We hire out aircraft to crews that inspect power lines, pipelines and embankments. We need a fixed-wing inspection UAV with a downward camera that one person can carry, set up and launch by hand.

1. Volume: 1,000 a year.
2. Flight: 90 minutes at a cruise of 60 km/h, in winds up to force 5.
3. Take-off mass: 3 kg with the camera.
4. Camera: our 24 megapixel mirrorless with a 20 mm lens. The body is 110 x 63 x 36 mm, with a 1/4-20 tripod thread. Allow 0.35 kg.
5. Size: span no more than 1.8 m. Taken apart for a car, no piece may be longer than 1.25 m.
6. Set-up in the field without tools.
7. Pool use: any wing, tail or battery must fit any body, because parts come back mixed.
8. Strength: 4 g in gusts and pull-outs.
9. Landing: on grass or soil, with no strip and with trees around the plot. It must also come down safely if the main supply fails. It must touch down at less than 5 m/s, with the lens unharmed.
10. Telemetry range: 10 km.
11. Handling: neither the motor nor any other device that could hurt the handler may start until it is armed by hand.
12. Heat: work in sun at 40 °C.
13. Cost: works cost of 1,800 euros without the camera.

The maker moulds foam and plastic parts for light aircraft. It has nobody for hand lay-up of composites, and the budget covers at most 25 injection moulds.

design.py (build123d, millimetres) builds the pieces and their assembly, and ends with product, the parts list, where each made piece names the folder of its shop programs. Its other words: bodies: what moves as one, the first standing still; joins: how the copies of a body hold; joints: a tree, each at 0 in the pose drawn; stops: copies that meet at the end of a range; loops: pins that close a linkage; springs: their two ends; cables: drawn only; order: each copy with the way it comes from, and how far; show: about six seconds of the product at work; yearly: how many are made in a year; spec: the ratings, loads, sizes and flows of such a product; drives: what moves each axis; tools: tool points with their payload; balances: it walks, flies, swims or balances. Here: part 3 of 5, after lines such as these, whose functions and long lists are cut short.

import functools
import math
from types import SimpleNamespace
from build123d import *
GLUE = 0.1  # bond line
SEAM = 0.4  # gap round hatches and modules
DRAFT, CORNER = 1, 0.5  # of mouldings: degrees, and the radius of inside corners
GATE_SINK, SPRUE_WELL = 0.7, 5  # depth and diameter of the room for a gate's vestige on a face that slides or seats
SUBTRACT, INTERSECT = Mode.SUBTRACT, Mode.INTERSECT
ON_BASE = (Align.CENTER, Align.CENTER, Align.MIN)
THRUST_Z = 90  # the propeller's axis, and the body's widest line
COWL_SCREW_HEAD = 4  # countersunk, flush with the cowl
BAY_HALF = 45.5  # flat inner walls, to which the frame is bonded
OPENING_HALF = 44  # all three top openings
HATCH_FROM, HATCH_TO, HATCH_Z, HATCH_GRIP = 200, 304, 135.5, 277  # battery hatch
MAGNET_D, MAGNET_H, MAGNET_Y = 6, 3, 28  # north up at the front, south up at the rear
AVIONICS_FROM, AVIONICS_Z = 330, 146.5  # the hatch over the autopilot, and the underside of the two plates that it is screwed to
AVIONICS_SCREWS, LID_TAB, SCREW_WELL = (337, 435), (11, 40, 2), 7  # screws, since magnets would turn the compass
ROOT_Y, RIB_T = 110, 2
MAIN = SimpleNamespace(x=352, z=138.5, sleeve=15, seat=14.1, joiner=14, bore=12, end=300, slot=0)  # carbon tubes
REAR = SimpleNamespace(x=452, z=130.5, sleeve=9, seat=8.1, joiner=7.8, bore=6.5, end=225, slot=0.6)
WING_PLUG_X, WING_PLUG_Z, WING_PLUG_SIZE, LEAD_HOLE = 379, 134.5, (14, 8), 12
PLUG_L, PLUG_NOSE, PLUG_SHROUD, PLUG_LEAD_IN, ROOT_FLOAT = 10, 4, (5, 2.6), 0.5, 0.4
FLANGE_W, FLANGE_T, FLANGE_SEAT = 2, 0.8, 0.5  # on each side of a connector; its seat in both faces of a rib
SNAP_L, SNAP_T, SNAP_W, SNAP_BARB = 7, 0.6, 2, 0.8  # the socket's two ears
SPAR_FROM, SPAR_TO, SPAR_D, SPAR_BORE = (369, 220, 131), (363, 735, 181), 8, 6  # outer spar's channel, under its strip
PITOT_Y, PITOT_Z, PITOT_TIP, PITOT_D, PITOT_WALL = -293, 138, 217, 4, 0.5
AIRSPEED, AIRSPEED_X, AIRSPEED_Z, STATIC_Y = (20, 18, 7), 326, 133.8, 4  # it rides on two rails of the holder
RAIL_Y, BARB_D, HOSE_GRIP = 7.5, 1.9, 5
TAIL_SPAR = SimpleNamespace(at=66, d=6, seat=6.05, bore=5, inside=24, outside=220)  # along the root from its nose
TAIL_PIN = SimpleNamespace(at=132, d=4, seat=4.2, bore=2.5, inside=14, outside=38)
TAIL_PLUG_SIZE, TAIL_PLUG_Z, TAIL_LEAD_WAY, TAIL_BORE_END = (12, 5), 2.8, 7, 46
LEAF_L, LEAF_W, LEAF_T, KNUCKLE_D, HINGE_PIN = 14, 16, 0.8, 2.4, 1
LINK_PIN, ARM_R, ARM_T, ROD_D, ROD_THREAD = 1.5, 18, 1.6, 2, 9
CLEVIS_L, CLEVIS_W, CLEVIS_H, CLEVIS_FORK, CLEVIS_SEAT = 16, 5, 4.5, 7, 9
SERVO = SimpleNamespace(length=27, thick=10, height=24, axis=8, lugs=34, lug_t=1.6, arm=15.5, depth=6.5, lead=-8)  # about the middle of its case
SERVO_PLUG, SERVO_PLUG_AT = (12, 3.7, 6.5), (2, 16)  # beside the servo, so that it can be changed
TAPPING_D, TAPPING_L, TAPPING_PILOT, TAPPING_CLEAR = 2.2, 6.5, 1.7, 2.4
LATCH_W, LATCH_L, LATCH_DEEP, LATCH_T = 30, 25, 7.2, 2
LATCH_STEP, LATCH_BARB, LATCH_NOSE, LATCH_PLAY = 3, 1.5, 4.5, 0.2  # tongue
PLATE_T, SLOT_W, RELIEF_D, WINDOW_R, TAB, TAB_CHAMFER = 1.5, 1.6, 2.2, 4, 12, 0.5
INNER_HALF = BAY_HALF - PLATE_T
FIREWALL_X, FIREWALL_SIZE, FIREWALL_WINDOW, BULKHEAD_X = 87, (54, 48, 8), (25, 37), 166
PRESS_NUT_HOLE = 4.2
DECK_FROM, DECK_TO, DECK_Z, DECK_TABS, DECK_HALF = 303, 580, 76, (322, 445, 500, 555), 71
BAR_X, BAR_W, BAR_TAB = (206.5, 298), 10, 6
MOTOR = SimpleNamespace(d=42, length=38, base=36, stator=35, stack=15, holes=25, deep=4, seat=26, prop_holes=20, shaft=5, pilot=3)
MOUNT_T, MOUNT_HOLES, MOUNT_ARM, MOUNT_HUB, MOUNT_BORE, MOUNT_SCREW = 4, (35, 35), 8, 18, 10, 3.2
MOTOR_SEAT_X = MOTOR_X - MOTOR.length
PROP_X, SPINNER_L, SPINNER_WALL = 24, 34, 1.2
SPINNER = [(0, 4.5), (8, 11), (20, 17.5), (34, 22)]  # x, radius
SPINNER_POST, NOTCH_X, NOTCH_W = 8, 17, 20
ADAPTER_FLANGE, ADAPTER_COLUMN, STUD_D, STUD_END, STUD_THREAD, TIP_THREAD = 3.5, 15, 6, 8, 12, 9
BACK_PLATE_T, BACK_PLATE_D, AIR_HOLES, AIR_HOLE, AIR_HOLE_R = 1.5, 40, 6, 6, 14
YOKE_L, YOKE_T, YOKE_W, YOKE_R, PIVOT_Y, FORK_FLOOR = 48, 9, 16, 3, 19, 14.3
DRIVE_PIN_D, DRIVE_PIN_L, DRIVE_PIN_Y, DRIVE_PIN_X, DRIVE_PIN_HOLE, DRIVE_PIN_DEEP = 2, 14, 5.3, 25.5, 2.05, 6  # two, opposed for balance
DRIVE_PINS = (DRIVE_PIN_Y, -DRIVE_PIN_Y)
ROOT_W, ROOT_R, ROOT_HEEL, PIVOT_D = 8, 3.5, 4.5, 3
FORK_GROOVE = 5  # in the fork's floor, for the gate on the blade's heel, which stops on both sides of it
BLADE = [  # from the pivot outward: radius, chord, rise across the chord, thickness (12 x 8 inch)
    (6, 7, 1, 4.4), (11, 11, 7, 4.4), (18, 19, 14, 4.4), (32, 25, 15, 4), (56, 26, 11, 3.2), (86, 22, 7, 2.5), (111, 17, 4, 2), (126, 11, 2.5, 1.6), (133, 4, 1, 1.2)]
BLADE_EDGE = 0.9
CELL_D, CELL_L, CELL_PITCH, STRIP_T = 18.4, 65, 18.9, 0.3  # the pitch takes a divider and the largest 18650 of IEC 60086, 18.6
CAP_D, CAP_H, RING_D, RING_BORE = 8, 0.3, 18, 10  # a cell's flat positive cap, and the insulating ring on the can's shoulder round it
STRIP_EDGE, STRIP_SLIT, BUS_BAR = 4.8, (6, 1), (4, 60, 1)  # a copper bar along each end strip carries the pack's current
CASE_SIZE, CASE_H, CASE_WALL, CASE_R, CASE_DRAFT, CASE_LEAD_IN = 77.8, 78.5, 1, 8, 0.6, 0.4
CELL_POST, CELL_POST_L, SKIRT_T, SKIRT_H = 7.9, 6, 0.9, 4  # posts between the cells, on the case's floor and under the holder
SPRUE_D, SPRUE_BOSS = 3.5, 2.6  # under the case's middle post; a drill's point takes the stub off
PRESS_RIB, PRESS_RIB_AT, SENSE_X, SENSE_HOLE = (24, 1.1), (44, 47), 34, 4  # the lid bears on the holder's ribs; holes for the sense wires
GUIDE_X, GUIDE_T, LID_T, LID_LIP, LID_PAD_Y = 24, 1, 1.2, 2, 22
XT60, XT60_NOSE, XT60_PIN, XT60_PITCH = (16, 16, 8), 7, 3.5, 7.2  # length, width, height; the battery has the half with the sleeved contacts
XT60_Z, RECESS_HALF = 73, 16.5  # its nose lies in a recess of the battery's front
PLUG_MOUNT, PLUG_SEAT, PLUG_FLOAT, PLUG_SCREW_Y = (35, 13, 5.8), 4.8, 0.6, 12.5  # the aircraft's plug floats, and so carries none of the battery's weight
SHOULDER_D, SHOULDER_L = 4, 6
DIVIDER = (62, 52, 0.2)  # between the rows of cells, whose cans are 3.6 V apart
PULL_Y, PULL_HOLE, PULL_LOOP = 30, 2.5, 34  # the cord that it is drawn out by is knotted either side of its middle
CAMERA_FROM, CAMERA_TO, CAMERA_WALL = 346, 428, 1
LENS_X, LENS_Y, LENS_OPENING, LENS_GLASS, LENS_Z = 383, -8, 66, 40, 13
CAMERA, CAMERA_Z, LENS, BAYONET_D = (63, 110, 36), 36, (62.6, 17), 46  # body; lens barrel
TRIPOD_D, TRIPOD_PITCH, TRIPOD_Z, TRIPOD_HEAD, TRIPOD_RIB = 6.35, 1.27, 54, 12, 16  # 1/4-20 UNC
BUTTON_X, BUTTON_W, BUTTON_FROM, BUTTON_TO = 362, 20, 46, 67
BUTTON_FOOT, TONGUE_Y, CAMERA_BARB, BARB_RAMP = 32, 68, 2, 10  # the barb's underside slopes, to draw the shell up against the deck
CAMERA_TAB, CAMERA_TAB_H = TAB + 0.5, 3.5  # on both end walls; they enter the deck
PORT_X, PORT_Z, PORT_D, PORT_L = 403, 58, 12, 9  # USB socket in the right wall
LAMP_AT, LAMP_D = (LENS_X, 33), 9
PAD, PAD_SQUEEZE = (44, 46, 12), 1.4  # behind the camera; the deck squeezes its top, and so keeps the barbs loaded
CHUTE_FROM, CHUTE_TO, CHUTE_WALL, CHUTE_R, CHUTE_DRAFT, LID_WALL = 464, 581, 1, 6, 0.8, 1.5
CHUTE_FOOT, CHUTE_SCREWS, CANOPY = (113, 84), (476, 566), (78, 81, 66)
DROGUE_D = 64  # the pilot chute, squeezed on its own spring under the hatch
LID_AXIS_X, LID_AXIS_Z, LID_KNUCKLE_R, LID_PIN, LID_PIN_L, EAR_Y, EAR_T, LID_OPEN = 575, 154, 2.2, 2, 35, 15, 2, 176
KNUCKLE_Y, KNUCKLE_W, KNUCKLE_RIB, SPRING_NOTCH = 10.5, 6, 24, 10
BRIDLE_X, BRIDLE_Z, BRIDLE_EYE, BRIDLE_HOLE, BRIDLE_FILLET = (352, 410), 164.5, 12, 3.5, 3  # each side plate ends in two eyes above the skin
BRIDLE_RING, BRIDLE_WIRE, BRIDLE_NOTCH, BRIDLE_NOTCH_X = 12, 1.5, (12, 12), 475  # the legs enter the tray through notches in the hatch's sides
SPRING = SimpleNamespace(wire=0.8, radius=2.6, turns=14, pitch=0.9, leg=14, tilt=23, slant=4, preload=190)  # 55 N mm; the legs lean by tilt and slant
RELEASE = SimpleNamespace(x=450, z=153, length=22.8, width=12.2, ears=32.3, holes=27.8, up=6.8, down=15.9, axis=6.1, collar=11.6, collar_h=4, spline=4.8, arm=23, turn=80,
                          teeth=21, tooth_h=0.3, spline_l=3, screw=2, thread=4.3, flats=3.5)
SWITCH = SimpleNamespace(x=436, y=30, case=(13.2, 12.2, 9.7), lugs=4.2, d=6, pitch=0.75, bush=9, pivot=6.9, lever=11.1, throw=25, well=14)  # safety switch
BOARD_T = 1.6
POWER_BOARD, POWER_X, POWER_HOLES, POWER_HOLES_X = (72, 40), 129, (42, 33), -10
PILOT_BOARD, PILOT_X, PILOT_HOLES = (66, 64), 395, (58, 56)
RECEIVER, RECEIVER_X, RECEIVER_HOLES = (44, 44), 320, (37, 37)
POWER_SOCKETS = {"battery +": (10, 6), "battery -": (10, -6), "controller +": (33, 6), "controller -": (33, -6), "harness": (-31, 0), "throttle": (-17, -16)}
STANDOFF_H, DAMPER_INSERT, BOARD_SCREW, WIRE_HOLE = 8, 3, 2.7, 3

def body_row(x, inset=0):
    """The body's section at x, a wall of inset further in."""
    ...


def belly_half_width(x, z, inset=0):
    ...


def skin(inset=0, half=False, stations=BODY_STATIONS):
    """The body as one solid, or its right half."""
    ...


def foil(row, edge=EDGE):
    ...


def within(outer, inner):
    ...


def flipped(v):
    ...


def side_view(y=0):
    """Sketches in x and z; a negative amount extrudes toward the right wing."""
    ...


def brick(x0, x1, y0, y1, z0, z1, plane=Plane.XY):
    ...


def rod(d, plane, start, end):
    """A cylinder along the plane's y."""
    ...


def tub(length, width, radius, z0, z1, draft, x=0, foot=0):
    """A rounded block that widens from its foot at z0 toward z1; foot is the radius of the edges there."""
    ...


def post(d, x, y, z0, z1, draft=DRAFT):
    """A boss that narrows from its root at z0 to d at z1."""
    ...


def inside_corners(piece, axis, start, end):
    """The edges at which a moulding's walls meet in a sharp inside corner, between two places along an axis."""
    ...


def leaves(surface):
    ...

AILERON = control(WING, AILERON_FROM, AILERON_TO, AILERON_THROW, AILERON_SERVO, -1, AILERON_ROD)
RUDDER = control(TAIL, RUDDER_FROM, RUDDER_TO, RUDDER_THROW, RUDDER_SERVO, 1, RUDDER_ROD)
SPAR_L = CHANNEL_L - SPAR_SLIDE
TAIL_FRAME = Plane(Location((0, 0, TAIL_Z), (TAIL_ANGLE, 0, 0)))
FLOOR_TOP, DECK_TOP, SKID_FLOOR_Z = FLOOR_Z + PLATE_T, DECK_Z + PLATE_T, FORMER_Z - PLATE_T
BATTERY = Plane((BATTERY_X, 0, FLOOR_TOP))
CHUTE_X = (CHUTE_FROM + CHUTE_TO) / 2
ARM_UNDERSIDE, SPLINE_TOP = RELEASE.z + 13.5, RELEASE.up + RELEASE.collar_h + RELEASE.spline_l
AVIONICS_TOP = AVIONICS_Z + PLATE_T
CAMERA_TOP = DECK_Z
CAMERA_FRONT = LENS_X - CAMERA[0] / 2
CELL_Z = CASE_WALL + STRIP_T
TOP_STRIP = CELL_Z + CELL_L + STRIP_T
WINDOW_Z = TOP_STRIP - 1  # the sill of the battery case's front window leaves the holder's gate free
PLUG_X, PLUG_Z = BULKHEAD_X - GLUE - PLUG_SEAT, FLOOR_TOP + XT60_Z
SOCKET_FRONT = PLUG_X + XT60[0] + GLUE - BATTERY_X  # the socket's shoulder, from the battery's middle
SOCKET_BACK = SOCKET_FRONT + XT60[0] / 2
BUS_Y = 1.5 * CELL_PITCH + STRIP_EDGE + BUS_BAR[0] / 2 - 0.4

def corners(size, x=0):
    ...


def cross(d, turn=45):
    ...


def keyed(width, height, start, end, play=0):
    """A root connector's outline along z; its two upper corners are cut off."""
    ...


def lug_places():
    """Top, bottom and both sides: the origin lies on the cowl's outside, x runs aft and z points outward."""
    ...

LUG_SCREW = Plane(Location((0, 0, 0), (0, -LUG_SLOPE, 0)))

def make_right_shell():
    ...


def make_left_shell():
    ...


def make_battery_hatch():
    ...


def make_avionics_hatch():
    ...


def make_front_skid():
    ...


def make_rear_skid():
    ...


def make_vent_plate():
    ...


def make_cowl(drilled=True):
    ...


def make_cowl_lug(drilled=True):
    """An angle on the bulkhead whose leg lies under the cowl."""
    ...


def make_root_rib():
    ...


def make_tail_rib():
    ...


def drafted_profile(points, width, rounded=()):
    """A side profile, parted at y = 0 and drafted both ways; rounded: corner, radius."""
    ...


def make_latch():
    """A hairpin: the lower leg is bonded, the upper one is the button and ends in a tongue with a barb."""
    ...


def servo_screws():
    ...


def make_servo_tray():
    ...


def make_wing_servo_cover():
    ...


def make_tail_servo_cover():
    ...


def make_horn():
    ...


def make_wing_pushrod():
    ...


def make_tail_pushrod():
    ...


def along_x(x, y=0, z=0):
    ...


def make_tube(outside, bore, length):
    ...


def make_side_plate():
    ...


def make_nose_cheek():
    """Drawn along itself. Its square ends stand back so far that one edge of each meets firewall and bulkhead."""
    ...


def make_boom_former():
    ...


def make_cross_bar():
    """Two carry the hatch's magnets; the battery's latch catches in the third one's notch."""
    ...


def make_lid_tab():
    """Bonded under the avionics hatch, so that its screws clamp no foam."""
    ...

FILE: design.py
def make_plug_mount():
    """z points ahead. The XT60 is bonded in against a lip; the oversize holes float on two shoulder screws."""
    with BuildPart() as mount:
        with BuildSketch():
            SlotOverall(*PLUG_MOUNT[:2])
            RectangleRounded(XT60[1] - 3, XT60[2] - 2, 1, mode=SUBTRACT)
            with Locations((PLUG_SCREW_Y, 0), (-PLUG_SCREW_Y, 0)):
                Circle(SHOULDER_D / 2 + PLUG_FLOAT, mode=SUBTRACT)
        extrude(amount=PLUG_MOUNT[2])
        Box(XT60[1] + 2 * GLUE, XT60[2] + 2 * GLUE, PLUG_SEAT, align=ON_BASE, mode=SUBTRACT)
    return mount.part


# ---- Propeller

def make_motor_mount():
    """A cross whose outer screws stand clear of the bell, so that the motor comes off from the front."""
    with BuildPart() as mount:
        with BuildSketch():
            Circle(MOUNT_HUB / 2)
            for turn in (45, -45):
                SlotCenterToCenter(math.hypot(*MOUNT_HOLES), MOUNT_ARM, turn)
            fillet([v for v in vertices() if math.hypot(v.X, v.Y) < MOUNT_HUB / 2 + 0.1 and min(abs(v.X), abs(v.Y)) > 0.1], 2)
            Circle(MOUNT_BORE / 2, mode=SUBTRACT)
            with Locations(*cross(MOTOR.holes), *corners(MOUNT_HOLES)):
                Circle(MOUNT_SCREW / 2, mode=SUBTRACT)
        extrude(amount=MOUNT_T)
    return mount.part

def make_prop_adapter():
    """Along z from the motor's seat: flange, column through the cowl's mouth, M6 stud."""
    shoulder, end = MOTOR_SEAT_X - SPINNER_L, MOTOR_SEAT_X - STUD_END
    with BuildPart() as adapter:
        with BuildSketch(Plane.XZ):
            Polygon((0, 0), (MOTOR.seat / 2, 0), (MOTOR.seat / 2, ADAPTER_FLANGE), (ADAPTER_COLUMN / 2, ADAPTER_FLANGE), (ADAPTER_COLUMN / 2, shoulder),
                    (STUD_D / 2, shoulder), (STUD_D / 2, end - 0.6), (STUD_D / 2 - 0.6, end), (0, end), align=None)
        revolve(axis=Axis.Z)
        with Locations(Plane.XY.rotated((180, 0, 0))):
            Hole(MOTOR.shaft / 2, MOTOR.pilot + 1.5)  # pilot on the motor's shaft
        with Locations(*[(x, y, ADAPTER_FLANGE) for x, y in cross(MOTOR.prop_holes)]):
            Hole(BOARD_SCREW / 2, ADAPTER_FLANGE)
        with Locations((0, 0, end)):
            Hole(1.5, TIP_THREAD)  # M3 for the spinner
            Hole(1.25, TIP_THREAD + 1.5)
        with Locations(*[(x, 0, shoulder) for x in DRIVE_PINS]):
            Hole(DRIVE_PIN_HOLE / 2, DRIVE_PIN_DEEP)  # the pins are set in retaining compound
    return adapter.part


BACK_PLATE_H = SPINNER_L - PROP_X - YOKE_T / 2


def make_back_plate():
    with BuildPart() as back:
        with BuildSketch(Plane.XZ):
            bore = (STUD_D + GLUE) / 2
            Polygon((bore, 0), (BACK_PLATE_D / 2, 0), (BACK_PLATE_D / 2, BACK_PLATE_T), (ADAPTER_COLUMN / 2 + 1, BACK_PLATE_T),
                    (ADAPTER_COLUMN / 2 + 1, BACK_PLATE_H), (bore, BACK_PLATE_H), align=None)
        revolve(axis=Axis.Z)
        with Locations(*[(x, 0, BACK_PLATE_H) for x in DRIVE_PINS]):
            Hole((DRIVE_PIN_D + GLUE) / 2)
        with Locations((0, 0, BACK_PLATE_H)):
            with PolarLocations(AIR_HOLE_R, AIR_HOLES, 30):
                Hole(AIR_HOLE / 2)  # air passes on to the motor
    return back.part


def make_yoke():
    """x runs along the blades, z forward; the pivots run along y. Their screws enter from opposite faces, so that it balances."""
    with BuildPart() as yoke:
        with BuildSketch(side_view()):
            RectangleRounded(YOKE_L, YOKE_T, YOKE_R)
        extrude(amount=YOKE_W / 2, both=True)
        for way in (1, -1):
            with Locations((way * (FORK_FLOOR + 10), 0)):
                Box(20, ROOT_W + 0.2, YOKE_T + 2, mode=SUBTRACT)
                Box(20 + 2 * GATE_SINK, FORK_GROOVE, YOKE_T + 2, mode=SUBTRACT)
            with Locations(Plane((way * PIVOT_Y, way * YOKE_W / 2, 0), z_dir=(0, way, 0))):
                Hole(PIVOT_D / 2)
                Hole((PIVOT_D + GLUE) / 2, YOKE_W / 2)
        with Locations((0, 0, YOKE_T / 2)):
            Hole((STUD_D + GLUE) / 2)
            with Locations(*[(x, 0) for x in DRIVE_PINS]):
                Hole((DRIVE_PIN_D + GLUE) / 2)
    return yoke.part


def blade_rows():
    return [(r, -0.45 * chord, 0.55 * chord, 0.45 * rise, -0.55 * rise, thick, 0.03 * chord) for r, chord, rise, thick in BLADE]


def make_blade():
    """y runs outward from the pivot, z forward. The root's heel stops it when spin throws it open."""
    with BuildPart() as blade:
        with BuildSketch(Plane.YZ):
            Circle(ROOT_R)
            Polygon((-ROOT_HEEL, 0), (0, -ROOT_R), (BLADE[0][0] + 2, -ROOT_R), (BLADE[0][0] + 2, ROOT_R), (-ROOT_HEEL, ROOT_R), align=None)
        extrude(amount=ROOT_W / 2, both=True)
        with BuildSketch():
            Rectangle(ROOT_W, 40)
        extrude(amount=ROOT_R + 1, both=True, taper=DRAFT, mode=INTERSECT)
        add(Solid.make_loft([foil(row, BLADE_EDGE) for row in blade_rows()]))
        Cylinder(PIVOT_D / 2 + 0.1, 2 * ROOT_W, rotation=(0, 90, 0), mode=SUBTRACT)
        for way in (1, -1):  # the neck is cored out from both faces
            add(tub(ROOT_W - 3.6, 4.5, 1, way * 1.6, way * (ROOT_R + 1), 3).moved(Pos(0, ROOT_R + 1.7)), mode=SUBTRACT)
    return blade.part


def spinner_body(inset):
    """Along z from the tip."""
    line = [(r - 1.2 * inset, z) for z, r in SPINNER]
    with BuildPart() as cone:
        with BuildSketch(Plane.XZ):
            with BuildLine():
                Spline(*line)
                Polyline(line[-1], (0, SPINNER_L), (0, 0), line[0])
            make_face()
        revolve(axis=Axis.Z)
    return cone.part


def make_spinner():
    with BuildPart() as spinner:
        add(spinner_body(0))
        add(spinner_body(SPINNER_WALL) & brick(-30, 30, -30, 30, 3, SPINNER_L), mode=SUBTRACT)
        add(post(STUD_D + 0.5, 0, 0, 2, SPINNER_POST))
        with Locations(Plane.XY.rotated((180, 0, 0))):
            CounterSinkHole(1.6, 3.4, SPINNER_POST, 90)
        with BuildSketch(Plane.YZ):  # notches for the yoke
            Polygon((0.5 - NOTCH_W / 2, NOTCH_X), (NOTCH_W / 2 - 0.5, NOTCH_X), (NOTCH_W / 2, SPINNER_L + 1), (-NOTCH_W / 2, SPINNER_L + 1), align=None)
        extrude(amount=30, both=True, mode=SUBTRACT)
    return spinner.part


# ---- Battery module

def case_body(inset, top=CASE_H):
    return tub(CASE_SIZE - 2 * inset, CASE_SIZE - 2 * inset, CASE_R - inset, inset, top, CASE_DRAFT, foot=CORNER + CASE_WALL - inset)


CASE_TOP = CASE_SIZE + 2 * CASE_H * math.tan(math.radians(CASE_DRAFT))
HOLDER_SIZE = CASE_SIZE - 2 * CASE_WALL + 2 * (TOP_STRIP - CASE_WALL) * math.tan(math.radians(CASE_DRAFT)) - GLUE


def cell_posts(root, tip):
    """Nine hollow posts in the gaps between the cells."""
    with BuildPart() as posts:
        with GridLocations(CELL_PITCH, CELL_PITCH, 3, 3):
            add(post(CELL_POST, 0, 0, root, tip) - post(CELL_POST - 2 * CASE_WALL, 0, 0, tip, root))
    return posts.solids()


def make_battery_case(drilled=True):
    with BuildPart() as case:
        add(case_body(0))
        with BuildSketch(Plane.XY.offset(CASE_H)):  # guides that run between the side plates
            with GridLocations(2 * GUIDE_X, 2 * (INNER_HALF - 0.3 - 3), 2, 2):
                Rectangle(GUIDE_T + 0.6, 6)
        extrude(amount=-25, taper=CASE_DRAFT)
        fillet(inside_corners(case.part, Axis.Z, 0, CASE_H), CORNER)
        add(case_body(CASE_WALL, CASE_H + 1), mode=SUBTRACT)
        chamfer(case.faces().sort_by(Axis.Z)[-1].inner_wires()[0].edges(), CASE_LEAD_IN)
        add(cell_posts(CASE_WALL, CASE_WALL + CELL_POST_L))
        add(post(CELL_POST - CASE_WALL, 0, 0, CASE_WALL, SPRUE_BOSS))
        fillet(inside_corners(case.part, Axis.Z, CASE_WALL, SPRUE_BOSS), CORNER)
        add(post(SPRUE_WELL, 0, 0, 0, GATE_SINK, 45), mode=SUBTRACT)
        if drilled:
            with Locations((0, 0, GATE_SINK)):
                Cone(SPRUE_D / 2, 0, SPRUE_D / 2 / math.tan(math.radians(59)), align=ON_BASE, mode=SUBTRACT)
        add(tub(8, 2 * RECESS_HALF, 0.5, WINDOW_Z, CASE_H + 1, DRAFT, -CASE_TOP / 2), mode=SUBTRACT)
    return case.part


def make_cell_holder():
    """It lies on the top strips, at z = 0, and the lid bears on its walls. It carries the socket and the protection board, which are wired before the lid goes on."""
    size, radius, height, t = HOLDER_SIZE, CASE_R - CASE_WALL + 0.6, CASE_H - TOP_STRIP - CASE_WALL, PRESS_RIB[1]
    side, back, sill = (XT60[1] + GLUE) / 2, SOCKET_BACK + GLUE / 2, XT60_Z - XT60[2] / 2 - TOP_STRIP - CASE_WALL
    wall = [(CORNER + 0.1 - size / 2, RECESS_HALF), (SOCKET_FRONT, RECESS_HALF), (SOCKET_FRONT, side), (back, side), (back, side - 2), (back + t, side - 2), (back + t, side + t),
            (SOCKET_FRONT + t, side + t), (SOCKET_FRONT + t, RECESS_HALF + t), (CORNER + 0.1 - size / 2, RECESS_HALF + t)]
    with BuildPart() as holder:
        for amount in (CASE_WALL, -SKIRT_H):
            with BuildSketch():
                RectangleRounded(size, size, radius)
            extrude(amount=amount, taper=CASE_DRAFT)
        add(tub(size - 2 * SKIRT_T, size - 2 * SKIRT_T, radius - SKIRT_T, 0, -SKIRT_H - 1, CASE_DRAFT, foot=CORNER), mode=SUBTRACT)
        add(cell_posts(0, -CELL_POST_L))
        fillet(inside_corners(holder.part, Axis.Z, 0, 0), CORNER)
        with BuildSketch(Plane.XY.offset(CASE_WALL)):  # the recess, the socket's seat and four ribs
            Polygon(*wall, align=None)
            mirror(about=Plane.XZ)
            with Locations(*corners(PRESS_RIB_AT)):
                Rectangle(*PRESS_RIB)
        extrude(amount=height)
        draft(holder.faces().filter_by_position(Axis.Z, CASE_WALL + 1, height), Plane.XY.offset(CASE_WALL), CASE_DRAFT)
        with Locations(*[(x, 0, CASE_WALL) for x in (SOCKET_FRONT + t, SOCKET_BACK - 2)]):
            Box(t, XT60[1] + t, sill, align=ON_BASE)
        fillet(inside_corners(holder.part, Axis.Z, CASE_WALL, CASE_WALL), CORNER)
        with BuildSketch():
            with Locations((0, BUS_Y), (0, -BUS_Y)):
                RectangleRounded(BUS_BAR[1] + 1, BUS_BAR[0] + 0.6, 0.5)
            with Locations(*[(SENSE_X, k * CELL_PITCH) for k in (-1, 0, 1)]):
                Circle(SENSE_HOLE / 2)
        extrude(amount=CASE_WALL, mode=SUBTRACT)
    return holder.part


def make_battery_lid():
    inside = CASE_TOP - 2 * CASE_WALL - 0.3
    with BuildPart() as lid:
        with BuildSketch():
            RectangleRounded(CASE_TOP, CASE_TOP, CASE_R + 0.8)
        extrude(amount=LID_T)
        with BuildSketch():
            RectangleRounded(inside, inside, CASE_R - 0.6)
            RectangleRounded(inside - 2 * LID_T, inside - 2 * LID_T, CASE_R - 0.6 - LID_T, mode=SUBTRACT)
            with Locations((-inside / 2, 0)):
                Rectangle(4, 2 * RECESS_HALF + 3, mode=SUBTRACT)
        extrude(amount=-LID_LIP)
        with BuildSketch():  # it holds the socket down
            with Locations((SOCKET_FRONT + 1, 0)):
                Rectangle(1, XT60[1] - 0.5)
        extrude(amount=XT60_Z + XT60[2] / 2 + GLUE - CASE_H)
        with BuildSketch(Plane.XY.offset(LID_T)):  # runners under the catch bar
            with Locations((0, LID_PAD_Y), (0, -LID_PAD_Y)):
                SlotOverall(40, 1.2)
        extrude(amount=LATCH_DEEP - LATCH_STEP - LATCH_PLAY, taper=DRAFT)
        fillet(inside_corners(lid.part, Axis.Z, 0, LID_T), CORNER)
        with Locations((0, PULL_Y, LID_T), (0, -PULL_Y, LID_T)):
            Hole(PULL_HOLE / 2, LID_T)
    return lid.part


def cell_row(k):
    return (k - 1.5) * CELL_PITCH


def bus_strip(rows, land=0):
    """It joins the ends of one or two rows of four cells, with a land for a bus bar; a slit at each cell leads the welding current through the can."""
    with BuildPart() as strip:
        with BuildSketch():
            with Locations((land / 2, 0)):
                RectangleRounded((rows - 1) * CELL_PITCH + 2 * STRIP_EDGE + land, 3 * CELL_PITCH + 2 * STRIP_EDGE, 3)
            with GridLocations(CELL_PITCH, CELL_PITCH, rows, 4):
                SlotOverall(*STRIP_SLIT, mode=SUBTRACT)
            if rows == 2:
                with GridLocations(0, CELL_PITCH, 1, 3):
                    Circle(CELL_POST / 2 + CORNER + 0.2, mode=SUBTRACT)
        extrude(amount=STRIP_T)
    return strip.part


def make_cell_divider():
    with BuildPart() as divider:
        with BuildSketch():
            RectangleRounded(*DIVIDER[:2], 3)
        extrude(amount=DIVIDER[2])
    return divider.part


def make_link_strip():
    return bus_strip(2)


def make_end_strip():
    return bus_strip(1, BUS_BAR[0])


def make_bus_bar():
    with BuildPart() as bar:
        Box(*BUS_BAR, align=ON_BASE)
    return bar.part


# ---- Camera module

def camera_body(inset, top):
    """The bay's outer body, or its room; the end walls lean in toward the belly."""
    lean, start, end = (top + 5) * math.tan(math.radians(0.6)), CAMERA_FROM + SEAM + inset, CAMERA_TO - SEAM - inset
    with BuildPart() as bay:
        with BuildSketch(side_view()):
            Polygon((start + lean, -5), (end - lean, -5), (end, top), (start, top), align=None)
        extrude(amount=100, both=True)
        add(skin(inset), mode=INTERSECT)
    return bay.part


def button_windows():
    return [brick(BUTTON_X - BUTTON_W / 2 - SEAM, BUTTON_X + BUTTON_W / 2 + SEAM, y0, y0 + 70, BUTTON_FROM - SEAM, BUTTON_TO + SEAM) for y0 in (60, -130)]


TRIPOD = Plane((CAMERA_FROM + SEAM + 0.3, LENS_Y, TRIPOD_Z), (0, 1, 0), (-1, 0, 0))
PORT = Plane((PORT_X, belly_half_width(PORT_X, PORT_Z) + GLUE, PORT_Z), z_dir=(
    belly_half_width(PORT_X - 0.5, PORT_Z) - belly_half_width(PORT_X + 0.5, PORT_Z), 1, belly_half_width(PORT_X, PORT_Z - 0.5) - belly_half_width(PORT_X, PORT_Z + 0.5)))


def camera_tab(x):
    """Straight through the deck, and pointed above it."""
    with BuildPart() as tab:
        for up, thick, wide in ((0, 0, 0), (PLATE_T, 0.04, 0.04), (CAMERA_TAB_H, 0.4, 2.5)):
            with BuildSketch(Plane.XY.offset(CAMERA_TOP + up)):
                with Locations((x, 0)):
                    Rectangle(CAMERA_WALL - thick, CAMERA_TAB - wide)
        loft(ruled=True)
    return tab.part


def make_camera_shell(drilled=True):
    with BuildPart() as shell:
        add(camera_body(0, CAMERA_TOP))
        add(camera_body(CAMERA_WALL, CAMERA_TOP + 1), mode=SUBTRACT)
        with BuildSketch(Plane.XY.offset(TRIPOD_Z + 10)):  # the camera's foot bears on this pad
            with Locations((CAMERA_FRONT - 2.2, LENS_Y)):
                Rectangle(3.8, TRIPOD_RIB)
        add(extrude(amount=-TRIPOD_Z - 10, taper=-0.6, mode=Mode.PRIVATE) & camera_body(CAMERA_WALL / 2, CAMERA_TOP))
        fillet(inside_corners(shell.part, Axis.Z, 0, CAMERA_TOP - 1), CORNER)
        with BuildSketch():
            with Locations((LENS_X, LENS_Y)):
                Circle(LENS_OPENING / 2 - 2)
            with Locations(LAMP_AT):
                Circle((LAMP_D + GLUE) / 2)
        extrude(amount=20, mode=SUBTRACT)
        add(button_windows(), mode=SUBTRACT)
        add([camera_tab(x) for x in (CAMERA_FROM + SEAM + CAMERA_WALL / 2, CAMERA_TO - SEAM - CAMERA_WALL / 2)])
        if drilled:
            with Locations(PORT):
                Hole((PORT_D + GLUE) / 2, 4)
            with Locations(TRIPOD):
                CounterSinkHole(TRIPOD_D / 2 + 0.125, TRIPOD_HEAD / 2, 8, 90)
    return shell.part


def make_lens_surround():
    """A dished ring on the belly, with a collar in the shell's opening."""
    with BuildPart() as ring:
        with Locations((LENS_X, LENS_Y, 0)):
            Cylinder(LENS_OPENING / 2, 30, align=ON_BASE)
        add(skin(-GLUE - 1), mode=INTERSECT)
        add(skin(-GLUE), mode=SUBTRACT)
        with BuildSketch():
            with Locations((LENS_X, LENS_Y)):
                Circle(LENS_OPENING / 2 - 2 - GLUE)
                Circle(LENS_OPENING / 2 - 3.1, mode=SUBTRACT)
        add((extrude(amount=30, mode=Mode.PRIVATE) & skin(-0.5)) - skin(2))
        with Locations((LENS_X, LENS_Y, 0)):
            Cylinder(LENS_GLASS / 2 + 0.5, 60, mode=SUBTRACT)
    return ring.part


def make_camera_latch():
    """x points outward. Its foot is bonded inside the shell, its button lies sunk in the window, clear of the thrower's grip, and its barb catches on the deck."""
    wall = lambda z: belly_half_width(BUTTON_X, z, CAMERA_WALL) - GLUE
    levels = [BUTTON_FOOT + (BUTTON_TO - BUTTON_FOOT) * k / 7 for k in range(8)]
    t, tip, top = LATCH_T, DECK_TOP + CAMERA_BARB * math.tan(math.radians(BARB_RAMP)), DECK_TOP + LATCH_NOSE + 1
    return drafted_profile([
        *((wall(z), z) for z in levels), (TONGUE_Y, BUTTON_TO), (TONGUE_Y, DECK_TOP), (TONGUE_Y + CAMERA_BARB, tip), (TONGUE_Y + CAMERA_BARB, tip + 0.7),
        (TONGUE_Y - 0.4, top), (TONGUE_Y - t, top), (TONGUE_Y - t, BUTTON_TO - t), *((wall(z) - t, z) for z in (BUTTON_TO - t, *levels[-2::-1]))], BUTTON_W)


def make_camera_pad():
    with BuildPart() as pad:
        with BuildSketch():
            RectangleRounded(*PAD[:2], 6)
        extrude(amount=PAD[2])
    return pad.part


# ---- Parachute module

def chute_body(inset):
    return tub(CHUTE_FOOT[0] - 2 * inset, CHUTE_FOOT[1] - 2 * inset, CHUTE_R - inset, DECK_TOP + inset, 175 + inset, CHUTE_DRAFT, CHUTE_X, CORNER + CHUTE_WALL - inset)


LID_AXIS = Plane((LID_AXIS_X, 0, LID_AXIS_Z))
SPRING_WRAP = 360 * SPRING.turns + 90 + SPRING.tilt - SPRING.slant
CHUTE_REAR = CHUTE_X + CHUTE_FOOT[0] / 2 - CHUTE_WALL


def make_parachute_tray(drilled=True):
    with BuildPart() as tray:
        add(chute_body(0))
        add(skin(LID_WALL + 0.2), mode=INTERSECT)
        add(chute_body(CHUTE_WALL), mode=SUBTRACT)
        for y in (EAR_Y, -EAR_Y):  # two ribs on the rear wall end in the hinge's ears
            with BuildSketch(Plane.XY.offset(DECK_TOP + 0.5)):
                with Locations((LID_AXIS_X, y)):
                    Rectangle(20, EAR_T + 1.4)
            rib = extrude(amount=LID_AXIS_Z - DECK_Z + 5, taper=0.55, mode=Mode.PRIVATE)
            with BuildSketch(side_view(y)) as ear:
                with Locations((LID_AXIS_X, LID_AXIS_Z)):
                    Circle(LID_KNUCKLE_R)
                Polygon((LID_AXIS_X - LID_KNUCKLE_R - 0.8, DECK_TOP), (CHUTE_REAR + 0.4, DECK_TOP), (CHUTE_REAR + 1.4, LID_AXIS_Z - 4),
                        (LID_AXIS_X + LID_KNUCKLE_R, LID_AXIS_Z), (LID_AXIS_X - LID_KNUCKLE_R, LID_AXIS_Z), align=None)
            add(extrude(amount=5, both=True, mode=Mode.PRIVATE) & rib)
        with Locations(*[(x, 0, DECK_TOP + 3) for x in CHUTE_SCREWS]):
            Hole(1.7, 4)
        if drilled:
            add(rod(LID_PIN + GLUE / 2, LID_AXIS, -20, 20), mode=SUBTRACT)  # the pin is bonded in both ears
    return tray.part


def spring_place():
    """The first leg runs down the tray's rear wall, the second one ahead under the hatch."""
    turn = Location((0, 0, 0), (0, 0, SPRING.slant))
    return Plane((LID_AXIS_X, SPRING.pitch * SPRING_WRAP / 720, LID_AXIS_Z), (1, 0, 0), (0, -1, 0)).location * turn


def spring_tip(end, leg=SPRING.leg):
    turn = math.radians(SPRING_WRAP * end)
    out, on = Vector(math.cos(turn), math.sin(turn)), Vector(-math.sin(turn), math.cos(turn))
    return (spring_place() * Pos(out * SPRING.radius + on * leg * (2 * end - 1)) * Pos(0, 0, SPRING.pitch * SPRING_WRAP * end / 360)).position


def make_parachute_hatch(drilled=True):
    with BuildPart() as hatch:
        with BuildSketch(Plane.XY.offset(120)):
            with Locations(((CHUTE_FROM + SEAM + LID_AXIS_X - 1) / 2, 0)):
                RectangleRounded(LID_AXIS_X - 1 - CHUTE_FROM - SEAM, 2 * (OPENING_HALF - SEAM), 2)
            with Locations((LID_AXIS_X, 0)):
                RectangleRounded(2 * SPRING_NOTCH, 2 * KNUCKLE_Y - KNUCKLE_W, 1.5, mode=SUBTRACT)
                with Locations((0, EAR_Y + 0.5), (0, -EAR_Y - 0.5)):
                    Rectangle(2 * LID_KNUCKLE_R + 2, 2 * (EAR_Y + 0.5 - KNUCKLE_Y) - KNUCKLE_W, mode=SUBTRACT)
            with Locations((BRIDLE_NOTCH_X, OPENING_HALF), (BRIDLE_NOTCH_X, -OPENING_HALF)):
                RectangleRounded(*BRIDLE_NOTCH, 2, mode=SUBTRACT)
        extrude(amount=60)
        add(skin(), mode=INTERSECT)
        add(skin(LID_WALL), mode=SUBTRACT)
        for y in (KNUCKLE_Y, -KNUCKLE_Y):
            add(rod(2 * LID_KNUCKLE_R, LID_AXIS, y - KNUCKLE_W / 2 + 0.1, y + KNUCKLE_W / 2 - 0.1))
            for beside in (y - KNUCKLE_W / 3, y + KNUCKLE_W / 3):  # two ribs carry each knuckle
                add(tub(KNUCKLE_RIB, 1.2, 0.3, LID_AXIS_Z - 1.5, 170, DRAFT, LID_AXIS_X - KNUCKLE_RIB / 2 - 1.2).moved(Pos(0, beside)) & skin(LID_WALL / 2))
        add(post(3, RELEASE.x + RELEASE.arm - 3, 0, body_row(RELEASE.x + RELEASE.arm)[3] - 0.5, ARM_UNDERSIDE - 0.1, 40))  # the release arm rides up this cone
        x, y, z = spring_tip(1, SPRING.leg - 1)
        add(tub(1.3, 5, 0.3, z + SPRING.wire / 2, body_row(x)[3] - 0.5, DRAFT, x - 0.65).moved(Pos(0, y)))  # and the spring's leg here
        if drilled:
            add(rod(LID_PIN + 0.1, LID_AXIS, -20, 20), mode=SUBTRACT)
    return hatch.part


def make_hatch_spring():
    """Along z: one leg, the coil, the other leg."""
    with BuildPart() as spring:
        with BuildLine() as wire:
            coil = Helix(SPRING.pitch, SPRING.pitch * SPRING_WRAP / 360, SPRING.radius)
        with BuildSketch(Plane(coil @ 0, z_dir=coil % 0)):
            Circle(SPRING.wire / 2)
        sweep(path=wire.line, is_frenet=True)
        for end, way in ((0, -1), (1, 1)):
            heading = Vector((coil % end).X, (coil % end).Y) * way
            extrude(spring.faces().filter_by(GeomType.PLANE).sort_by_distance(coil @ end)[0], SPRING.leg, dir=heading)
    return spring.part


# ---- The maker's own boards

def board(size, holes):
    with BuildPart() as pcb:
        with BuildSketch():
            RectangleRounded(*size, 2)
            with Locations(*holes):
                Circle(BOARD_SCREW / 2, mode=SUBTRACT)
        extrude(amount=BOARD_T)
    return pcb.part


def make_power_board():
    with BuildPart() as pcb:
        add(board(POWER_BOARD, corners(POWER_HOLES, POWER_HOLES_X)))
        with Locations(*[(*place, BOARD_T) for name, place in POWER_SOCKETS.items() if name[-1] in "+-"]):
            Hole(WIRE_HOLE / 2)
    return pcb.part


def make_autopilot():
    return board(PILOT_BOARD, corners(PILOT_HOLES))


# ---- Bought parts

def make_screw(d, length, head_d, head_h, key=0, pointed=False):
    """Cap, button or pan head on z = 0; key is a hexagon socket's size, else it has a cross recess."""
    with BuildPart() as screw:
        with BuildSketch(Plane.XZ):
            tip, edge = (0.2, 0.8 * d) if pointed else (0.38 * d, 0.12 * d), 0.3 if head_h >= d else 0.5 * head_h
            Polygon((0, -length), (tip[0], -length), (d / 2, tip[1] - length), (d / 2, 0), (head_d / 2, 0), (head_d / 2, head_h - edge),
                    (head_d / 2 - edge, head_h), (0, head_h), align=None)
        revolve(axis=Axis.Z)
        with BuildSketch(Plane.XY.offset(head_h)):
            recess(d, key)
        extrude(amount=-0.55 * head_h, mode=SUBTRACT)
    return screw.part


def recess(d, key):
    """A hexagon socket of size key, or else a cross."""
    return RegularPolygon(key / 2, 6, major_radius=False) if key else Rectangle(d, d / 4) + Rectangle(d / 4, d)


def make_countersunk_screw(d, length, head_d, key=0):
    with BuildPart() as screw:
        with BuildSketch(Plane.XZ):
            Polygon((0, -length), (d / 2, -length), (d / 2, (d - head_d) / 2), (head_d / 2, 0), (0, 0), align=None)
        revolve(axis=Axis.Z)
        with BuildSketch():
            recess(d, key)
        extrude(amount=-0.4 * d, mode=SUBTRACT)
    return screw.part


def make_hexagon(d, flats, height):
    """A nut or a standoff."""
    with BuildPart() as nut:
        with BuildSketch():
            RegularPolygon(flats / 2, 6, major_radius=False)
            Circle(d / 2, mode=SUBTRACT)
        extrude(amount=height)
    return nut.part


def make_lock_nut(d, flats, hexagon, height):
    with BuildPart() as nut:
        add(make_hexagon(d, flats, hexagon))
        add(make_round((0.9 * flats, hexagon, height), bore=d))  # nylon insert
    return nut.part


def make_round(*steps, bore=0):
    """Cylinders (diameter, from, to) on one axis."""
    with BuildPart() as piece:
        for d, start, end in steps:
            with Locations((0, 0, start)):
                Cylinder(d / 2, end - start, align=ON_BASE)
        if bore:
            Hole(bore / 2)
    return piece.part


def make_damper():
    with BuildPart() as damper:
        Cylinder(3, STANDOFF_H, align=ON_BASE)
        with Locations((0, 0, 0), (0, 0, STANDOFF_H - DAMPER_INSERT)):
            Cylinder(1.25, DAMPER_INSERT, align=ON_BASE, mode=SUBTRACT)
    return damper.part


def make_module(size, radius=1.5):
    with BuildPart() as module:
        with BuildSketch():
            RectangleRounded(*size[:2], radius)
        extrude(amount=size[2])
    return module.part


def make_motor_stator():
    with BuildPart() as stator:
        with BuildSketch():
            Circle(MOTOR.base / 2)
            with Locations(*cross(MOTOR.base, 0)[::2]):
                Circle(6, mode=SUBTRACT)  # air windows
            with Locations(*cross(MOTOR.holes)):
                Circle(1.5, mode=SUBTRACT)
        extrude(amount=MOTOR.deep + 1)
        Cylinder(7, MOTOR.length - 5, align=ON_BASE)  # the tube for its two ball bearings
        with BuildSketch(Plane.XY.offset(MOTOR.deep + 4)):
            Circle(MOTOR.stator / 2)
            with PolarLocations(MOTOR.stator / 2 - 3, 12):
                Rectangle(10, 1.4, mode=SUBTRACT)  # between twelve coils
        extrude(amount=MOTOR.stack + 8)
        Hole(MOTOR.shaft / 2 + 0.05)
    return stator.part


def make_motor_bell():
    with BuildPart() as bell:
        with BuildSketch(Plane.XZ):
            magnets, crown = MOTOR.stator / 2 + 0.3, MOTOR.length - 4.9
            Polygon((0, 1), (MOTOR.shaft / 2, 1), (MOTOR.shaft / 2, crown), (magnets, crown), (magnets, MOTOR.deep + 2),
                    (MOTOR.d / 2, MOTOR.deep + 2), (MOTOR.d / 2, MOTOR.length - 4), (MOTOR.seat / 2, MOTOR.length), (MOTOR.shaft / 2 - 0.02, MOTOR.length),
                    (MOTOR.shaft / 2 - 0.02, MOTOR.length + MOTOR.pilot), (0, MOTOR.length + MOTOR.pilot), align=None)
        revolve(axis=Axis.Z)
        with Locations((0, 0, MOTOR.length)):
            with Locations(*cross(MOTOR.prop_holes)):
                Hole(1.25, 4.9)
            with PolarLocations(15.3, 8, 22.5):
                Hole(2.2, 6)  # air windows
    return bell.part


def make_servo_case():
    """A flat wing servo: its lugs lie in the middle of its thickness."""
    with BuildPart() as case:
        Box(SERVO.length, SERVO.thick, SERVO.height)
        chamfer(case.edges().filter_by(Axis.Y), 1)
        with BuildSketch(side_view()):
            SlotOverall(SERVO.lugs + 6, 6)
            with Locations(*servo_screws()):
                Circle(TAPPING_CLEAR / 2, mode=SUBTRACT)
        extrude(amount=SERVO.lug_t / 2, both=True)
        with Locations((SERVO.axis, 0, SERVO.height / 2)):
            Cylinder(4.5, 1.5, align=ON_BASE)
            Cylinder(2.05, 4, mode=SUBTRACT)
    return case.part


def make_servo_arm():
    with BuildPart() as arm:
        with BuildSketch():
            Circle(3.3)
            Polygon((0, 2.6), (0, -2.6), (ARM_R, -2), (ARM_R, 2), align=None)
            with Locations((ARM_R, 0)):
                Circle(2)
                Circle(LINK_PIN / 2 + 0.05, mode=SUBTRACT)
        extrude(amount=ARM_T / 2, both=True)
        Cylinder(3.3, 3.4)
        Cylinder(2, SERVO.arm - SERVO.height / 2 + 1.9, align=(Align.CENTER, Align.CENTER, Align.MAX))  # output shaft
    return arm.part


def make_release_servo():
    middle, r = RELEASE.axis - RELEASE.length / 2, RELEASE
    with BuildPart() as case:
        with Locations((middle, 0, -r.down)):
            Box(r.length, r.width, r.up + r.down, align=ON_BASE)
        with BuildSketch():
            with Locations((middle, 0)):
                RectangleRounded(r.ears, r.width, 1)
                with GridLocations(r.holes, 0, 2, 1):
                    Circle(1.05, mode=SUBTRACT)
        extrude(amount=2.5)
        with BuildSketch(Plane.XY.offset(r.up)):
            Circle(r.collar / 2)
            with Locations((-6.6, 0)):
                Circle(2.8)
        extrude(amount=r.collar_h)
        with Locations((0, 0, r.up + r.collar_h)):
            Hole(2.45, 2)
    return case.part


def serration(d):
    """The corners of the release servo's spline. The arm slips on, and its screw holds it."""
    return [Vector(d / 2 - RELEASE.tooth_h * (k % 2) - 0.02, 0).rotate(Axis.Z, 180 * k / RELEASE.teeth) for k in range(2 * RELEASE.teeth)]


def make_release_spline():
    with BuildPart() as spline:
        add(make_round((RELEASE.spline, SPLINE_TOP - 4.9, SPLINE_TOP - RELEASE.spline_l)))
        with BuildSketch(Plane.XY.offset(SPLINE_TOP - RELEASE.spline_l)):
            Polygon(*serration(RELEASE.spline), align=None)
        extrude(amount=RELEASE.spline_l)
        with Locations((0, 0, SPLINE_TOP)):
            Hole(RELEASE.screw / 2, RELEASE.thread)
    return spline.part


def make_release_arm():
    top = RELEASE.up + RELEASE.collar_h
    with BuildPart() as arm:
        add(make_round((7.2, top + 0.5, top + 4.2)))
        with BuildSketch(Plane.XY.offset(ARM_UNDERSIDE - RELEASE.z)):
            with Locations((RELEASE.arm / 2, 0)):
                SlotOverall(RELEASE.arm, 5)
        extrude(amount=1.5)
        with BuildSketch(Plane.XY.offset(top)):
            Polygon(*serration(RELEASE.spline + 0.04), align=None)
        extrude(amount=RELEASE.spline_l, mode=SUBTRACT)
        add(make_round((RELEASE.screw + 0.2, top, top + 5)), mode=SUBTRACT)
    return arm.part


def make_hinge_leaf(way):
    """way -1: the fixed leaf, with the outer knuckles and the pin; 1: the moving leaf."""
    r = KNUCKLE_D / 2
    with BuildPart() as leaf:
        add(brick(*sorted((way * (r + 0.3), way * LEAF_L)), -LEAF_W / 2, LEAF_W / 2, -r, LEAF_T - r))
        for start, end in [(-3, 3)] if way > 0 else [(-LEAF_W / 2, -3.1), (3.1, LEAF_W / 2)]:
            add([rod(KNUCKLE_D, Plane.XY, start, end), brick(*sorted((way * 0.7, way * 2)), start, end, -r, LEAF_T - r)])
        add(rod(HINGE_PIN + 0.1 * (way > 0), Plane.XY, -LEAF_W / 2, LEAF_W / 2), mode=SUBTRACT if way > 0 else Mode.ADD)
    return leaf.part


def make_clevis():
    with BuildPart() as clevis:
        with BuildSketch():
            with Locations((CLEVIS_FORK / 2, 0)):
                SlotOverall(CLEVIS_FORK + CLEVIS_H, CLEVIS_H)
        extrude(amount=CLEVIS_W / 2, both=True)
        add(Solid.make_cylinder(CLEVIS_H / 2 - 0.1, CLEVIS_L - CLEVIS_FORK, along_x(CLEVIS_FORK)))
        add(brick(-5, CLEVIS_FORK, -5, 5, -ARM_T / 2 - 0.1, ARM_T / 2 + 0.1), mode=SUBTRACT)
        add(Solid.make_cylinder(ROD_D / 2, CLEVIS_L, along_x(CLEVIS_SEAT - 1)), mode=SUBTRACT)
        Hole(LINK_PIN / 2)
    return clevis.part


def make_root_plug(size):
    """Along z from where the ribs meet. Its body fills the rib's hole, its flange lies behind the rib, and its contacts are in the nose."""
    (width, height), play, back = size, ROOT_FLOAT - GLUE / 2, RIB_T - FLANGE_SEAT
    with BuildPart() as plug:
        add(keyed(width - PLUG_SHROUD[0], height - PLUG_SHROUD[1], -PLUG_NOSE, FLANGE_SEAT))
        chamfer(plug.faces().sort_by(Axis.Z)[0].edges(), PLUG_LEAD_IN)
        add(keyed(width, height, FLANGE_SEAT, PLUG_L, play))
        add(keyed(width + 2 * FLANGE_W, height, back, back + FLANGE_T, play))
    return plug.part


def make_root_socket(size):
    """Along z from where the ribs meet. Its flange takes the plug's push, and two ears snap behind the rib."""
    (width, height), face = size, FLANGE_T - FLANGE_SEAT
    side, tip, catch = width / 2, width / 2 + ROOT_FLOAT + SNAP_BARB, FLANGE_SEAT - RIB_T - GLUE
    with BuildPart() as socket:
        add(keyed(width, height, -PLUG_L, -FLANGE_SEAT))
        add(keyed(width + 2 * FLANGE_W, height, -FLANGE_SEAT, face))
        add(keyed(width - PLUG_SHROUD[0], height - PLUG_SHROUD[1], -PLUG_NOSE - 0.3, face, GLUE), mode=SUBTRACT)
        mouth = socket.faces().sort_by(Axis.Z)[-1].inner_wires()[0]
        chamfer(mouth.edges(), PLUG_LEAD_IN)
        for way in (1, -1):
            add(brick(-SNAP_W / 2 - 0.2, SNAP_W / 2 + 0.2, *sorted((way * (side - SNAP_T), way * tip)), catch - SNAP_L, catch + 0.2), mode=SUBTRACT)
            with BuildSketch(Plane.YZ):
                Polygon((way * (side - SNAP_T), catch - SNAP_L), (way * side, catch - SNAP_L), (way * tip, catch), (way * (tip - SNAP_T), catch), align=None)
            extrude(amount=SNAP_W / 2, both=True)
    return socket.part

def make_xt60_plug():
    """The male half, along z from its back: two pins in a shroud."""
    with BuildPart() as plug:
        add(make_module((*XT60[1:], XT60[0]), 1))
        with BuildSketch(Plane.XY.offset(XT60[0])):
            Rectangle(XT60[1] - 2.2, XT60[2] - 2.2)
        extrude(amount=-XT60_NOSE - 0.3, mode=SUBTRACT)
        chamfer(plug.faces().sort_by(Axis.Z)[-1].inner_wires()[0].edges(), 0.6)
        with Locations(*[(way * XT60_PITCH / 2, 0, XT60[0] / 2) for way in (1, -1)]):
            Cylinder(XT60_PIN / 2, XT60_NOSE - 0.5, align=ON_BASE)
    return plug.part


def make_xt60_socket():
    """The female half, along z from its shoulder: two sleeves in a nose."""
    with BuildPart() as socket:
        add(make_module((*XT60[1:], XT60[0] / 2), 1))
        with BuildSketch():
            Rectangle(XT60[1] - 2.3, XT60[2] - 2.3)
        extrude(amount=-XT60_NOSE)
        chamfer(socket.faces().sort_by(Axis.Z)[0].edges(), 0.5)
        with Locations(*[(way * XT60_PITCH / 2, 0, -XT60_NOSE) for way in (1, -1)]):
            Cylinder(XT60_PIN / 2, XT60_NOSE, align=ON_BASE, mode=SUBTRACT)
    return socket.part


def make_shoulder_screw():
    """Its shoulder seats on z = 0."""
    with BuildPart() as screw:
        add(make_round((3, -7, -1.5), (2.2, -1.5, 0), (SHOULDER_D, 0, SHOULDER_L), (7, SHOULDER_L, SHOULDER_L + 3)))
        with BuildSketch(Plane.XY.offset(SHOULDER_L + 3)):
            recess(3, 2)
        extrude(amount=-1.5, mode=SUBTRACT)
    return screw.part


def make_servo_post():
    """A hexagon standoff with a stud."""
    height = RELEASE.z - AVIONICS_TOP
    with BuildPart() as standoff:
        add(make_hexagon(RELEASE.screw, RELEASE.flats, height))
        add(make_round((RELEASE.screw, -4, height - 4.2)))
    return standoff.part


def make_safety_switch():
    """Its case seats behind the plate at z = 0."""
    with BuildPart() as switch:
        Box(*SWITCH.case, align=(Align.CENTER, Align.CENTER, Align.MAX))
        with Locations((0, 0, -SWITCH.case[2] - SWITCH.lugs / 2)):
            with GridLocations(4.7, 4.8, 3, 2):
                Box(0.8, 2, SWITCH.lugs)
        Cylinder(SWITCH.d / 2, SWITCH.bush, align=ON_BASE)
        with Locations((0, 0, SWITCH.bush)):
            Hole(2.2, SWITCH.bush - SWITCH.pivot + 2.2)
    return switch.part


def make_safety_lever():
    """About its pivot."""
    with BuildPart() as lever:
        Sphere(2.15)
        Cone(1, 1.5, SWITCH.lever + 1, align=ON_BASE)
        fillet(lever.faces().sort_by(Axis.Z)[-1].edges(), 1)
    return lever.part


def make_bridle_ring():
    with BuildPart() as ring:
        Torus((BRIDLE_RING - BRIDLE_WIRE) / 2, BRIDLE_WIRE / 2)  # its two turns are drawn as one
    return ring.part


def bayonet():
    """The lens's three claws behind the camera's flange: Sony E mount."""  # drawn locked, without the gaps that they enter by
    with BuildPart() as mount:
        Cylinder(BAYONET_D / 2 - 1.5, 4, align=ON_BASE)
        with BuildSketch(Plane.XY.offset(2.5)):
            with PolarLocations(BAYONET_D / 2 - 2, 3):
                Rectangle(4, 12)
        extrude(amount=1.5)
    return mount.part


def make_camera():
    with BuildPart() as camera:
        add(make_module(CAMERA, 6))
        with Locations(Plane((-CAMERA[0] / 2, LENS_Y, TRIPOD_Z - CAMERA_Z), z_dir=(-1, 0, 0))):
            Hole(TRIPOD_D / 2, 7)
        add(bayonet().moved(Pos(0, LENS_Y)), mode=SUBTRACT)
    return camera.part


def make_lens():
    with BuildPart() as lens:
        add(make_round((LENS[0], -LENS[1], 0), (LENS_GLASS, LENS_Z + 1 - CAMERA_Z, -LENS[1])))
        add(bayonet())
    return lens.part


def make_lens_glass():
    with BuildPart() as glass:
        with BuildSketch(Plane.XZ):
            with BuildLine():
                TangentArc((0, -2.5), (LENS_GLASS / 2 - 2, 0), tangent=(1, 0))
                Polyline((LENS_GLASS / 2 - 2, 0), (0, 0), (0, -2.5))
            make_face()
        revolve(axis=Axis.Z)
    return glass.part


def make_usb_socket():
    with BuildPart() as socket:
        add(make_round((PORT_D, -PORT_L, 0), (PORT_D + 3, 0, 1)))
        with BuildSketch(Plane.XY.offset(1)):
            SlotOverall(8.4, 2.6)  # USB type C
        extrude(amount=-6.2, mode=SUBTRACT)
    return socket.part


def make_receiver():
    with BuildPart() as receiver:
        add(board(RECEIVER, corners(RECEIVER_HOLES)))
        with Locations((0, 0, BOARD_T)):
            Box(22, 17, 3, align=ON_BASE)
    return receiver.part


def make_airspeed_sensor():
    with BuildPart() as sensor:
        add(make_module(AIRSPEED, 1))
        for y in (0, STATIC_Y):
            add(Solid.make_cylinder(BARB_D / 2, HOSE_GRIP, along_x(-AIRSPEED[0] / 2 - HOSE_GRIP, y, PITOT_Z - AIRSPEED_Z)))
    return sensor.part


def make_canopy():
    with BuildPart() as canopy:
        Box(*CANOPY, align=ON_BASE)
        fillet(canopy.edges(), 12)
    return canopy.part


def make_pilot_chute():
    with BuildPart() as drogue:
        with Locations((CHUTE_X, 0, DECK_TOP + CHUTE_WALL + CANOPY[2])):
            Cylinder(DROGUE_D / 2, 30, align=ON_BASE)
        add(skin(LID_WALL), mode=INTERSECT)
    return drogue.part


# ---- Places in the aircraft

def mirrored(plane):
    return Plane(flipped(plane.origin), flipped(plane.x_dir), flipped(plane.z_dir))


def fitted(surface, name, panel_frame, left):
    """A control surface's frames in the aircraft."""
    place = lambda plane: mirrored(within(panel_frame, plane)) if left else within(panel_frame, plane)
    frames = {key: place(value) for key, value in vars(surface).items() if isinstance(value, Plane)}
    return SimpleNamespace(**{**vars(surface), **frames}, name=name, leaves=[place(p) for p in leaves(surface)],
                           place=place, out=place(Plane.XY).y_dir * (-1 if left else 1))


CONTROLS = [fitted(AILERON, "right aileron", Plane.XY, False), fitted(AILERON, "left aileron", Plane.XY, True),
            fitted(RUDDER, "right ruddervator", TAIL_FRAME, False), fitted(RUDDER, "left ruddervator", TAIL_FRAME, True)]
PILOT_Z = DECK_TOP + STANDOFF_H
DOWN = Rot(180, 0, 0)


def forward(x):
    """On the propeller's axis: z points ahead, x along the right blade."""
    return Plane((x, 0, THRUST_Z), (0, 1, 0), (-1, 0, 0))


def upright(y):
    """A plate drawn in x and z, whose face toward the left wing lies at y."""
    return side_view(y + PLATE_T).location


def across(x, z=0):
    """A plate drawn in y and z, whose front face lies at x."""
    return along_x(x, 0, z).location


def along_y(plane, start=0):
    return Plane(plane.from_local_coords((0, start, 0)), plane.x_dir, plane.y_dir)


def in_bay(surface, places, depth):
    return [Plane(surface.bay.from_local_coords((x, y, depth)), surface.bay.x_dir, -surface.bay.z_dir).location for x, y in places]


POWER_POSTS, PILOT_POSTS = corners(POWER_HOLES, POWER_X + POWER_HOLES_X), corners(PILOT_HOLES, PILOT_X)
PRESS_NUTS = [*(Pos(x, 0, DECK_Z) * DOWN for x in CHUTE_SCREWS), *(along_x(FIREWALL_X + PLATE_T, y, THRUST_Z + z).location for y, z in corners(MOUNT_HOLES)),
              *(Pos(x, 0, AVIONICS_Z) * DOWN for x in AVIONICS_SCREWS)]
BLADES = [Plane((PROP_X, way * PIVOT_Y, THRUST_Z), (0, 0, way), (-1, 0, 0)) for way in (1, -1)]
PACK = BATTERY.location * Rot(0, 0, -90)  # its rows of cells run fore and aft, the positive one on the right
CELLS = [PACK * Pos(cell_row(i), cell_row(j), CELL_Z + CELL_L * (i % 2)) * Rot(180 * (i % 2), 0, 0) for i in range(4) for j in range(4)]
RELEASE_PLACE = Location((RELEASE.x, 0, RELEASE.z))
SWITCH_PIVOT = Vector(SWITCH.x, SWITCH.y, AVIONICS_Z + SWITCH.pivot)
SWITCH_LEAN = Vector(0, 0, 1).rotate(Axis.Y, -SWITCH.throw / 2)  # its lever at "safe"
RING_R = (BRIDLE_RING - BRIDLE_WIRE) / 2
RINGS = [Vector(x + (BRIDLE_HOLE - BRIDLE_WIRE) / 2 - GLUE + RING_R, way * (BAY_HALF - PLATE_T / 2), BRIDLE_Z) for way in (1, -1) for x in BRIDLE_X]


def plug_place(y=0, gap=0):
    """On the bulkhead's front face: z points ahead."""
    return Plane((BULKHEAD_X - gap, y, PLUG_Z), (0, 1, 0), (-1, 0, 0)).location


if __name__ == "__main__":
    tapping = make_screw(TAPPING_D, TAPPING_L, 4.2, 1.8, pointed=True)
    latch, root_rib_, tail_rib, magnet = make_latch(), make_root_rib(), make_tail_rib(), make_round((MAGNET_D, 0, MAGNET_H))
    side_plate, cheek, former, bar, lug = make_side_plate(), make_nose_cheek(), make_boom_former(), make_cross_bar(), make_cowl_lug()
    tray, servo, arm, horn, clevis = make_servo_tray(), make_servo_case(), make_servo_arm(), make_horn(), make_clevis()
    wing_rod, tail_rod = make_wing_pushrod(), make_tail_pushrod()
    wing_cover, tail_cover, fixed_leaf, moving_leaf = make_wing_servo_cover(), make_tail_servo_cover(), make_hinge_leaf(-1), make_hinge_leaf(1)
    blade, camera_latch, link_strip, end_strip = make_blade(), make_camera_latch(), make_link_strip(), make_end_strip()
    cell, link_pin = make_round((CELL_D, 0, CELL_L - CAP_H), (CAP_D, CELL_L - CAP_H, CELL_L)), make_round((LINK_PIN, 0, CLEVIS_W))
    ring, bus_bar, bridle_ring = make_tube(RING_D, RING_BORE, CAP_H), make_bus_bar(), make_bridle_ring()
    shoulder_screw, plug_nut, servo_post = make_shoulder_screw(), make_lock_nut(3, 5.5, 2.4, 4), make_servo_post()
    lid_tab, lid_screw = make_lid_tab(), make_screw(3, 6, 5.7, 1.65, 2)
    board_screw, standoff, damper = make_screw(2.5, 5, 4.5, 2.5, 2), make_hexagon(2.5, 5, STANDOFF_H), make_damper()
    main_sleeve, rear_sleeve = (make_tube(t.sleeve, t.seat, t.end - ROOT_Y) for t in (MAIN, REAR))
    tail_spar, tail_pin = (make_tube(t.d, t.bore, t.inside + t.outside) for t in (TAIL_SPAR, TAIL_PIN))
    spar = make_tube(SPAR_D, SPAR_BORE, SPAR_L)
    wing_plug, wing_socket = make_root_plug(WING_PLUG_SIZE), make_root_socket(WING_PLUG_SIZE)
    tail_plug, tail_socket = make_root_plug(TAIL_PLUG_SIZE), make_root_socket(TAIL_PLUG_SIZE)
    motor_screw, adapter_screw, pivot_screw = make_screw(3, 8, 5.5, 3, 2.5), make_screw(2.5, 8, 4.5, 2.5, 2), make_screw(3, 16, 5.7, 1.65, 2)
    cowl_screw, mount_screw, damper_screw = make_countersunk_screw(TAPPING_D, TAPPING_L, COWL_SCREW_HEAD), make_screw(3, 8, 5.5, 3, 2.5), make_screw(2.5, 4, 4.5, 2.5, 2)
    divider, servo_plug, drive_pin = make_cell_divider(), make_module(SERVO_PLUG, 0.5), make_round((DRIVE_PIN_D, 0, DRIVE_PIN_L))
    release_screw, release_nut = make_screw(2, 6, 4, 1.6), make_hexagon(2, 4, 1.6)
    press_nut, thumb_screw = make_round((PRESS_NUT_HOLE, -0.9, 0), (6.3, 0, 1.5), bore=3), make_round((3, -6, 0), (10, 0, 6))
    on_battery = lambda x, y, z: BATTERY.location * Pos(x, y, z)
    assembly = Compound(children=[
        Pos() * make_right_shell(),  # Right shell-1
        Pos() * make_left_shell(),  # Left shell-1
        Pos() * make_cowl(),  # Cowl-1
        *[place.location * lug for place in lug_places()],  # Cowl lug
        *[within(place, LUG_SCREW.offset(0.02)).location * cowl_screw for place in lug_places()],  # Cowl screw
        Pos() * make_battery_hatch(),  # Battery hatch-1
        *[Pos(x, y, z) * magnet for z in (HATCH_Z - MAGNET_H, HATCH_Z) for x in BAR_X for y in (MAGNET_Y, -MAGNET_Y)],  # Magnet
        Pos() * make_avionics_hatch(),  # Avionics hatch-1
        *[Pos(x, 0, AVIONICS_TOP) * lid_tab for x in AVIONICS_SCREWS],  # Lid tab
        *[Pos(x, 0, AVIONICS_TOP + PLATE_T) * lid_screw for x in AVIONICS_SCREWS],  # Lid screw
        Pos() * make_front_skid(),  # Front skid-1
        Pos() * make_rear_skid(),  # Rear skid-1
        Pos() * make_vent_plate(),  # Vent plate-1
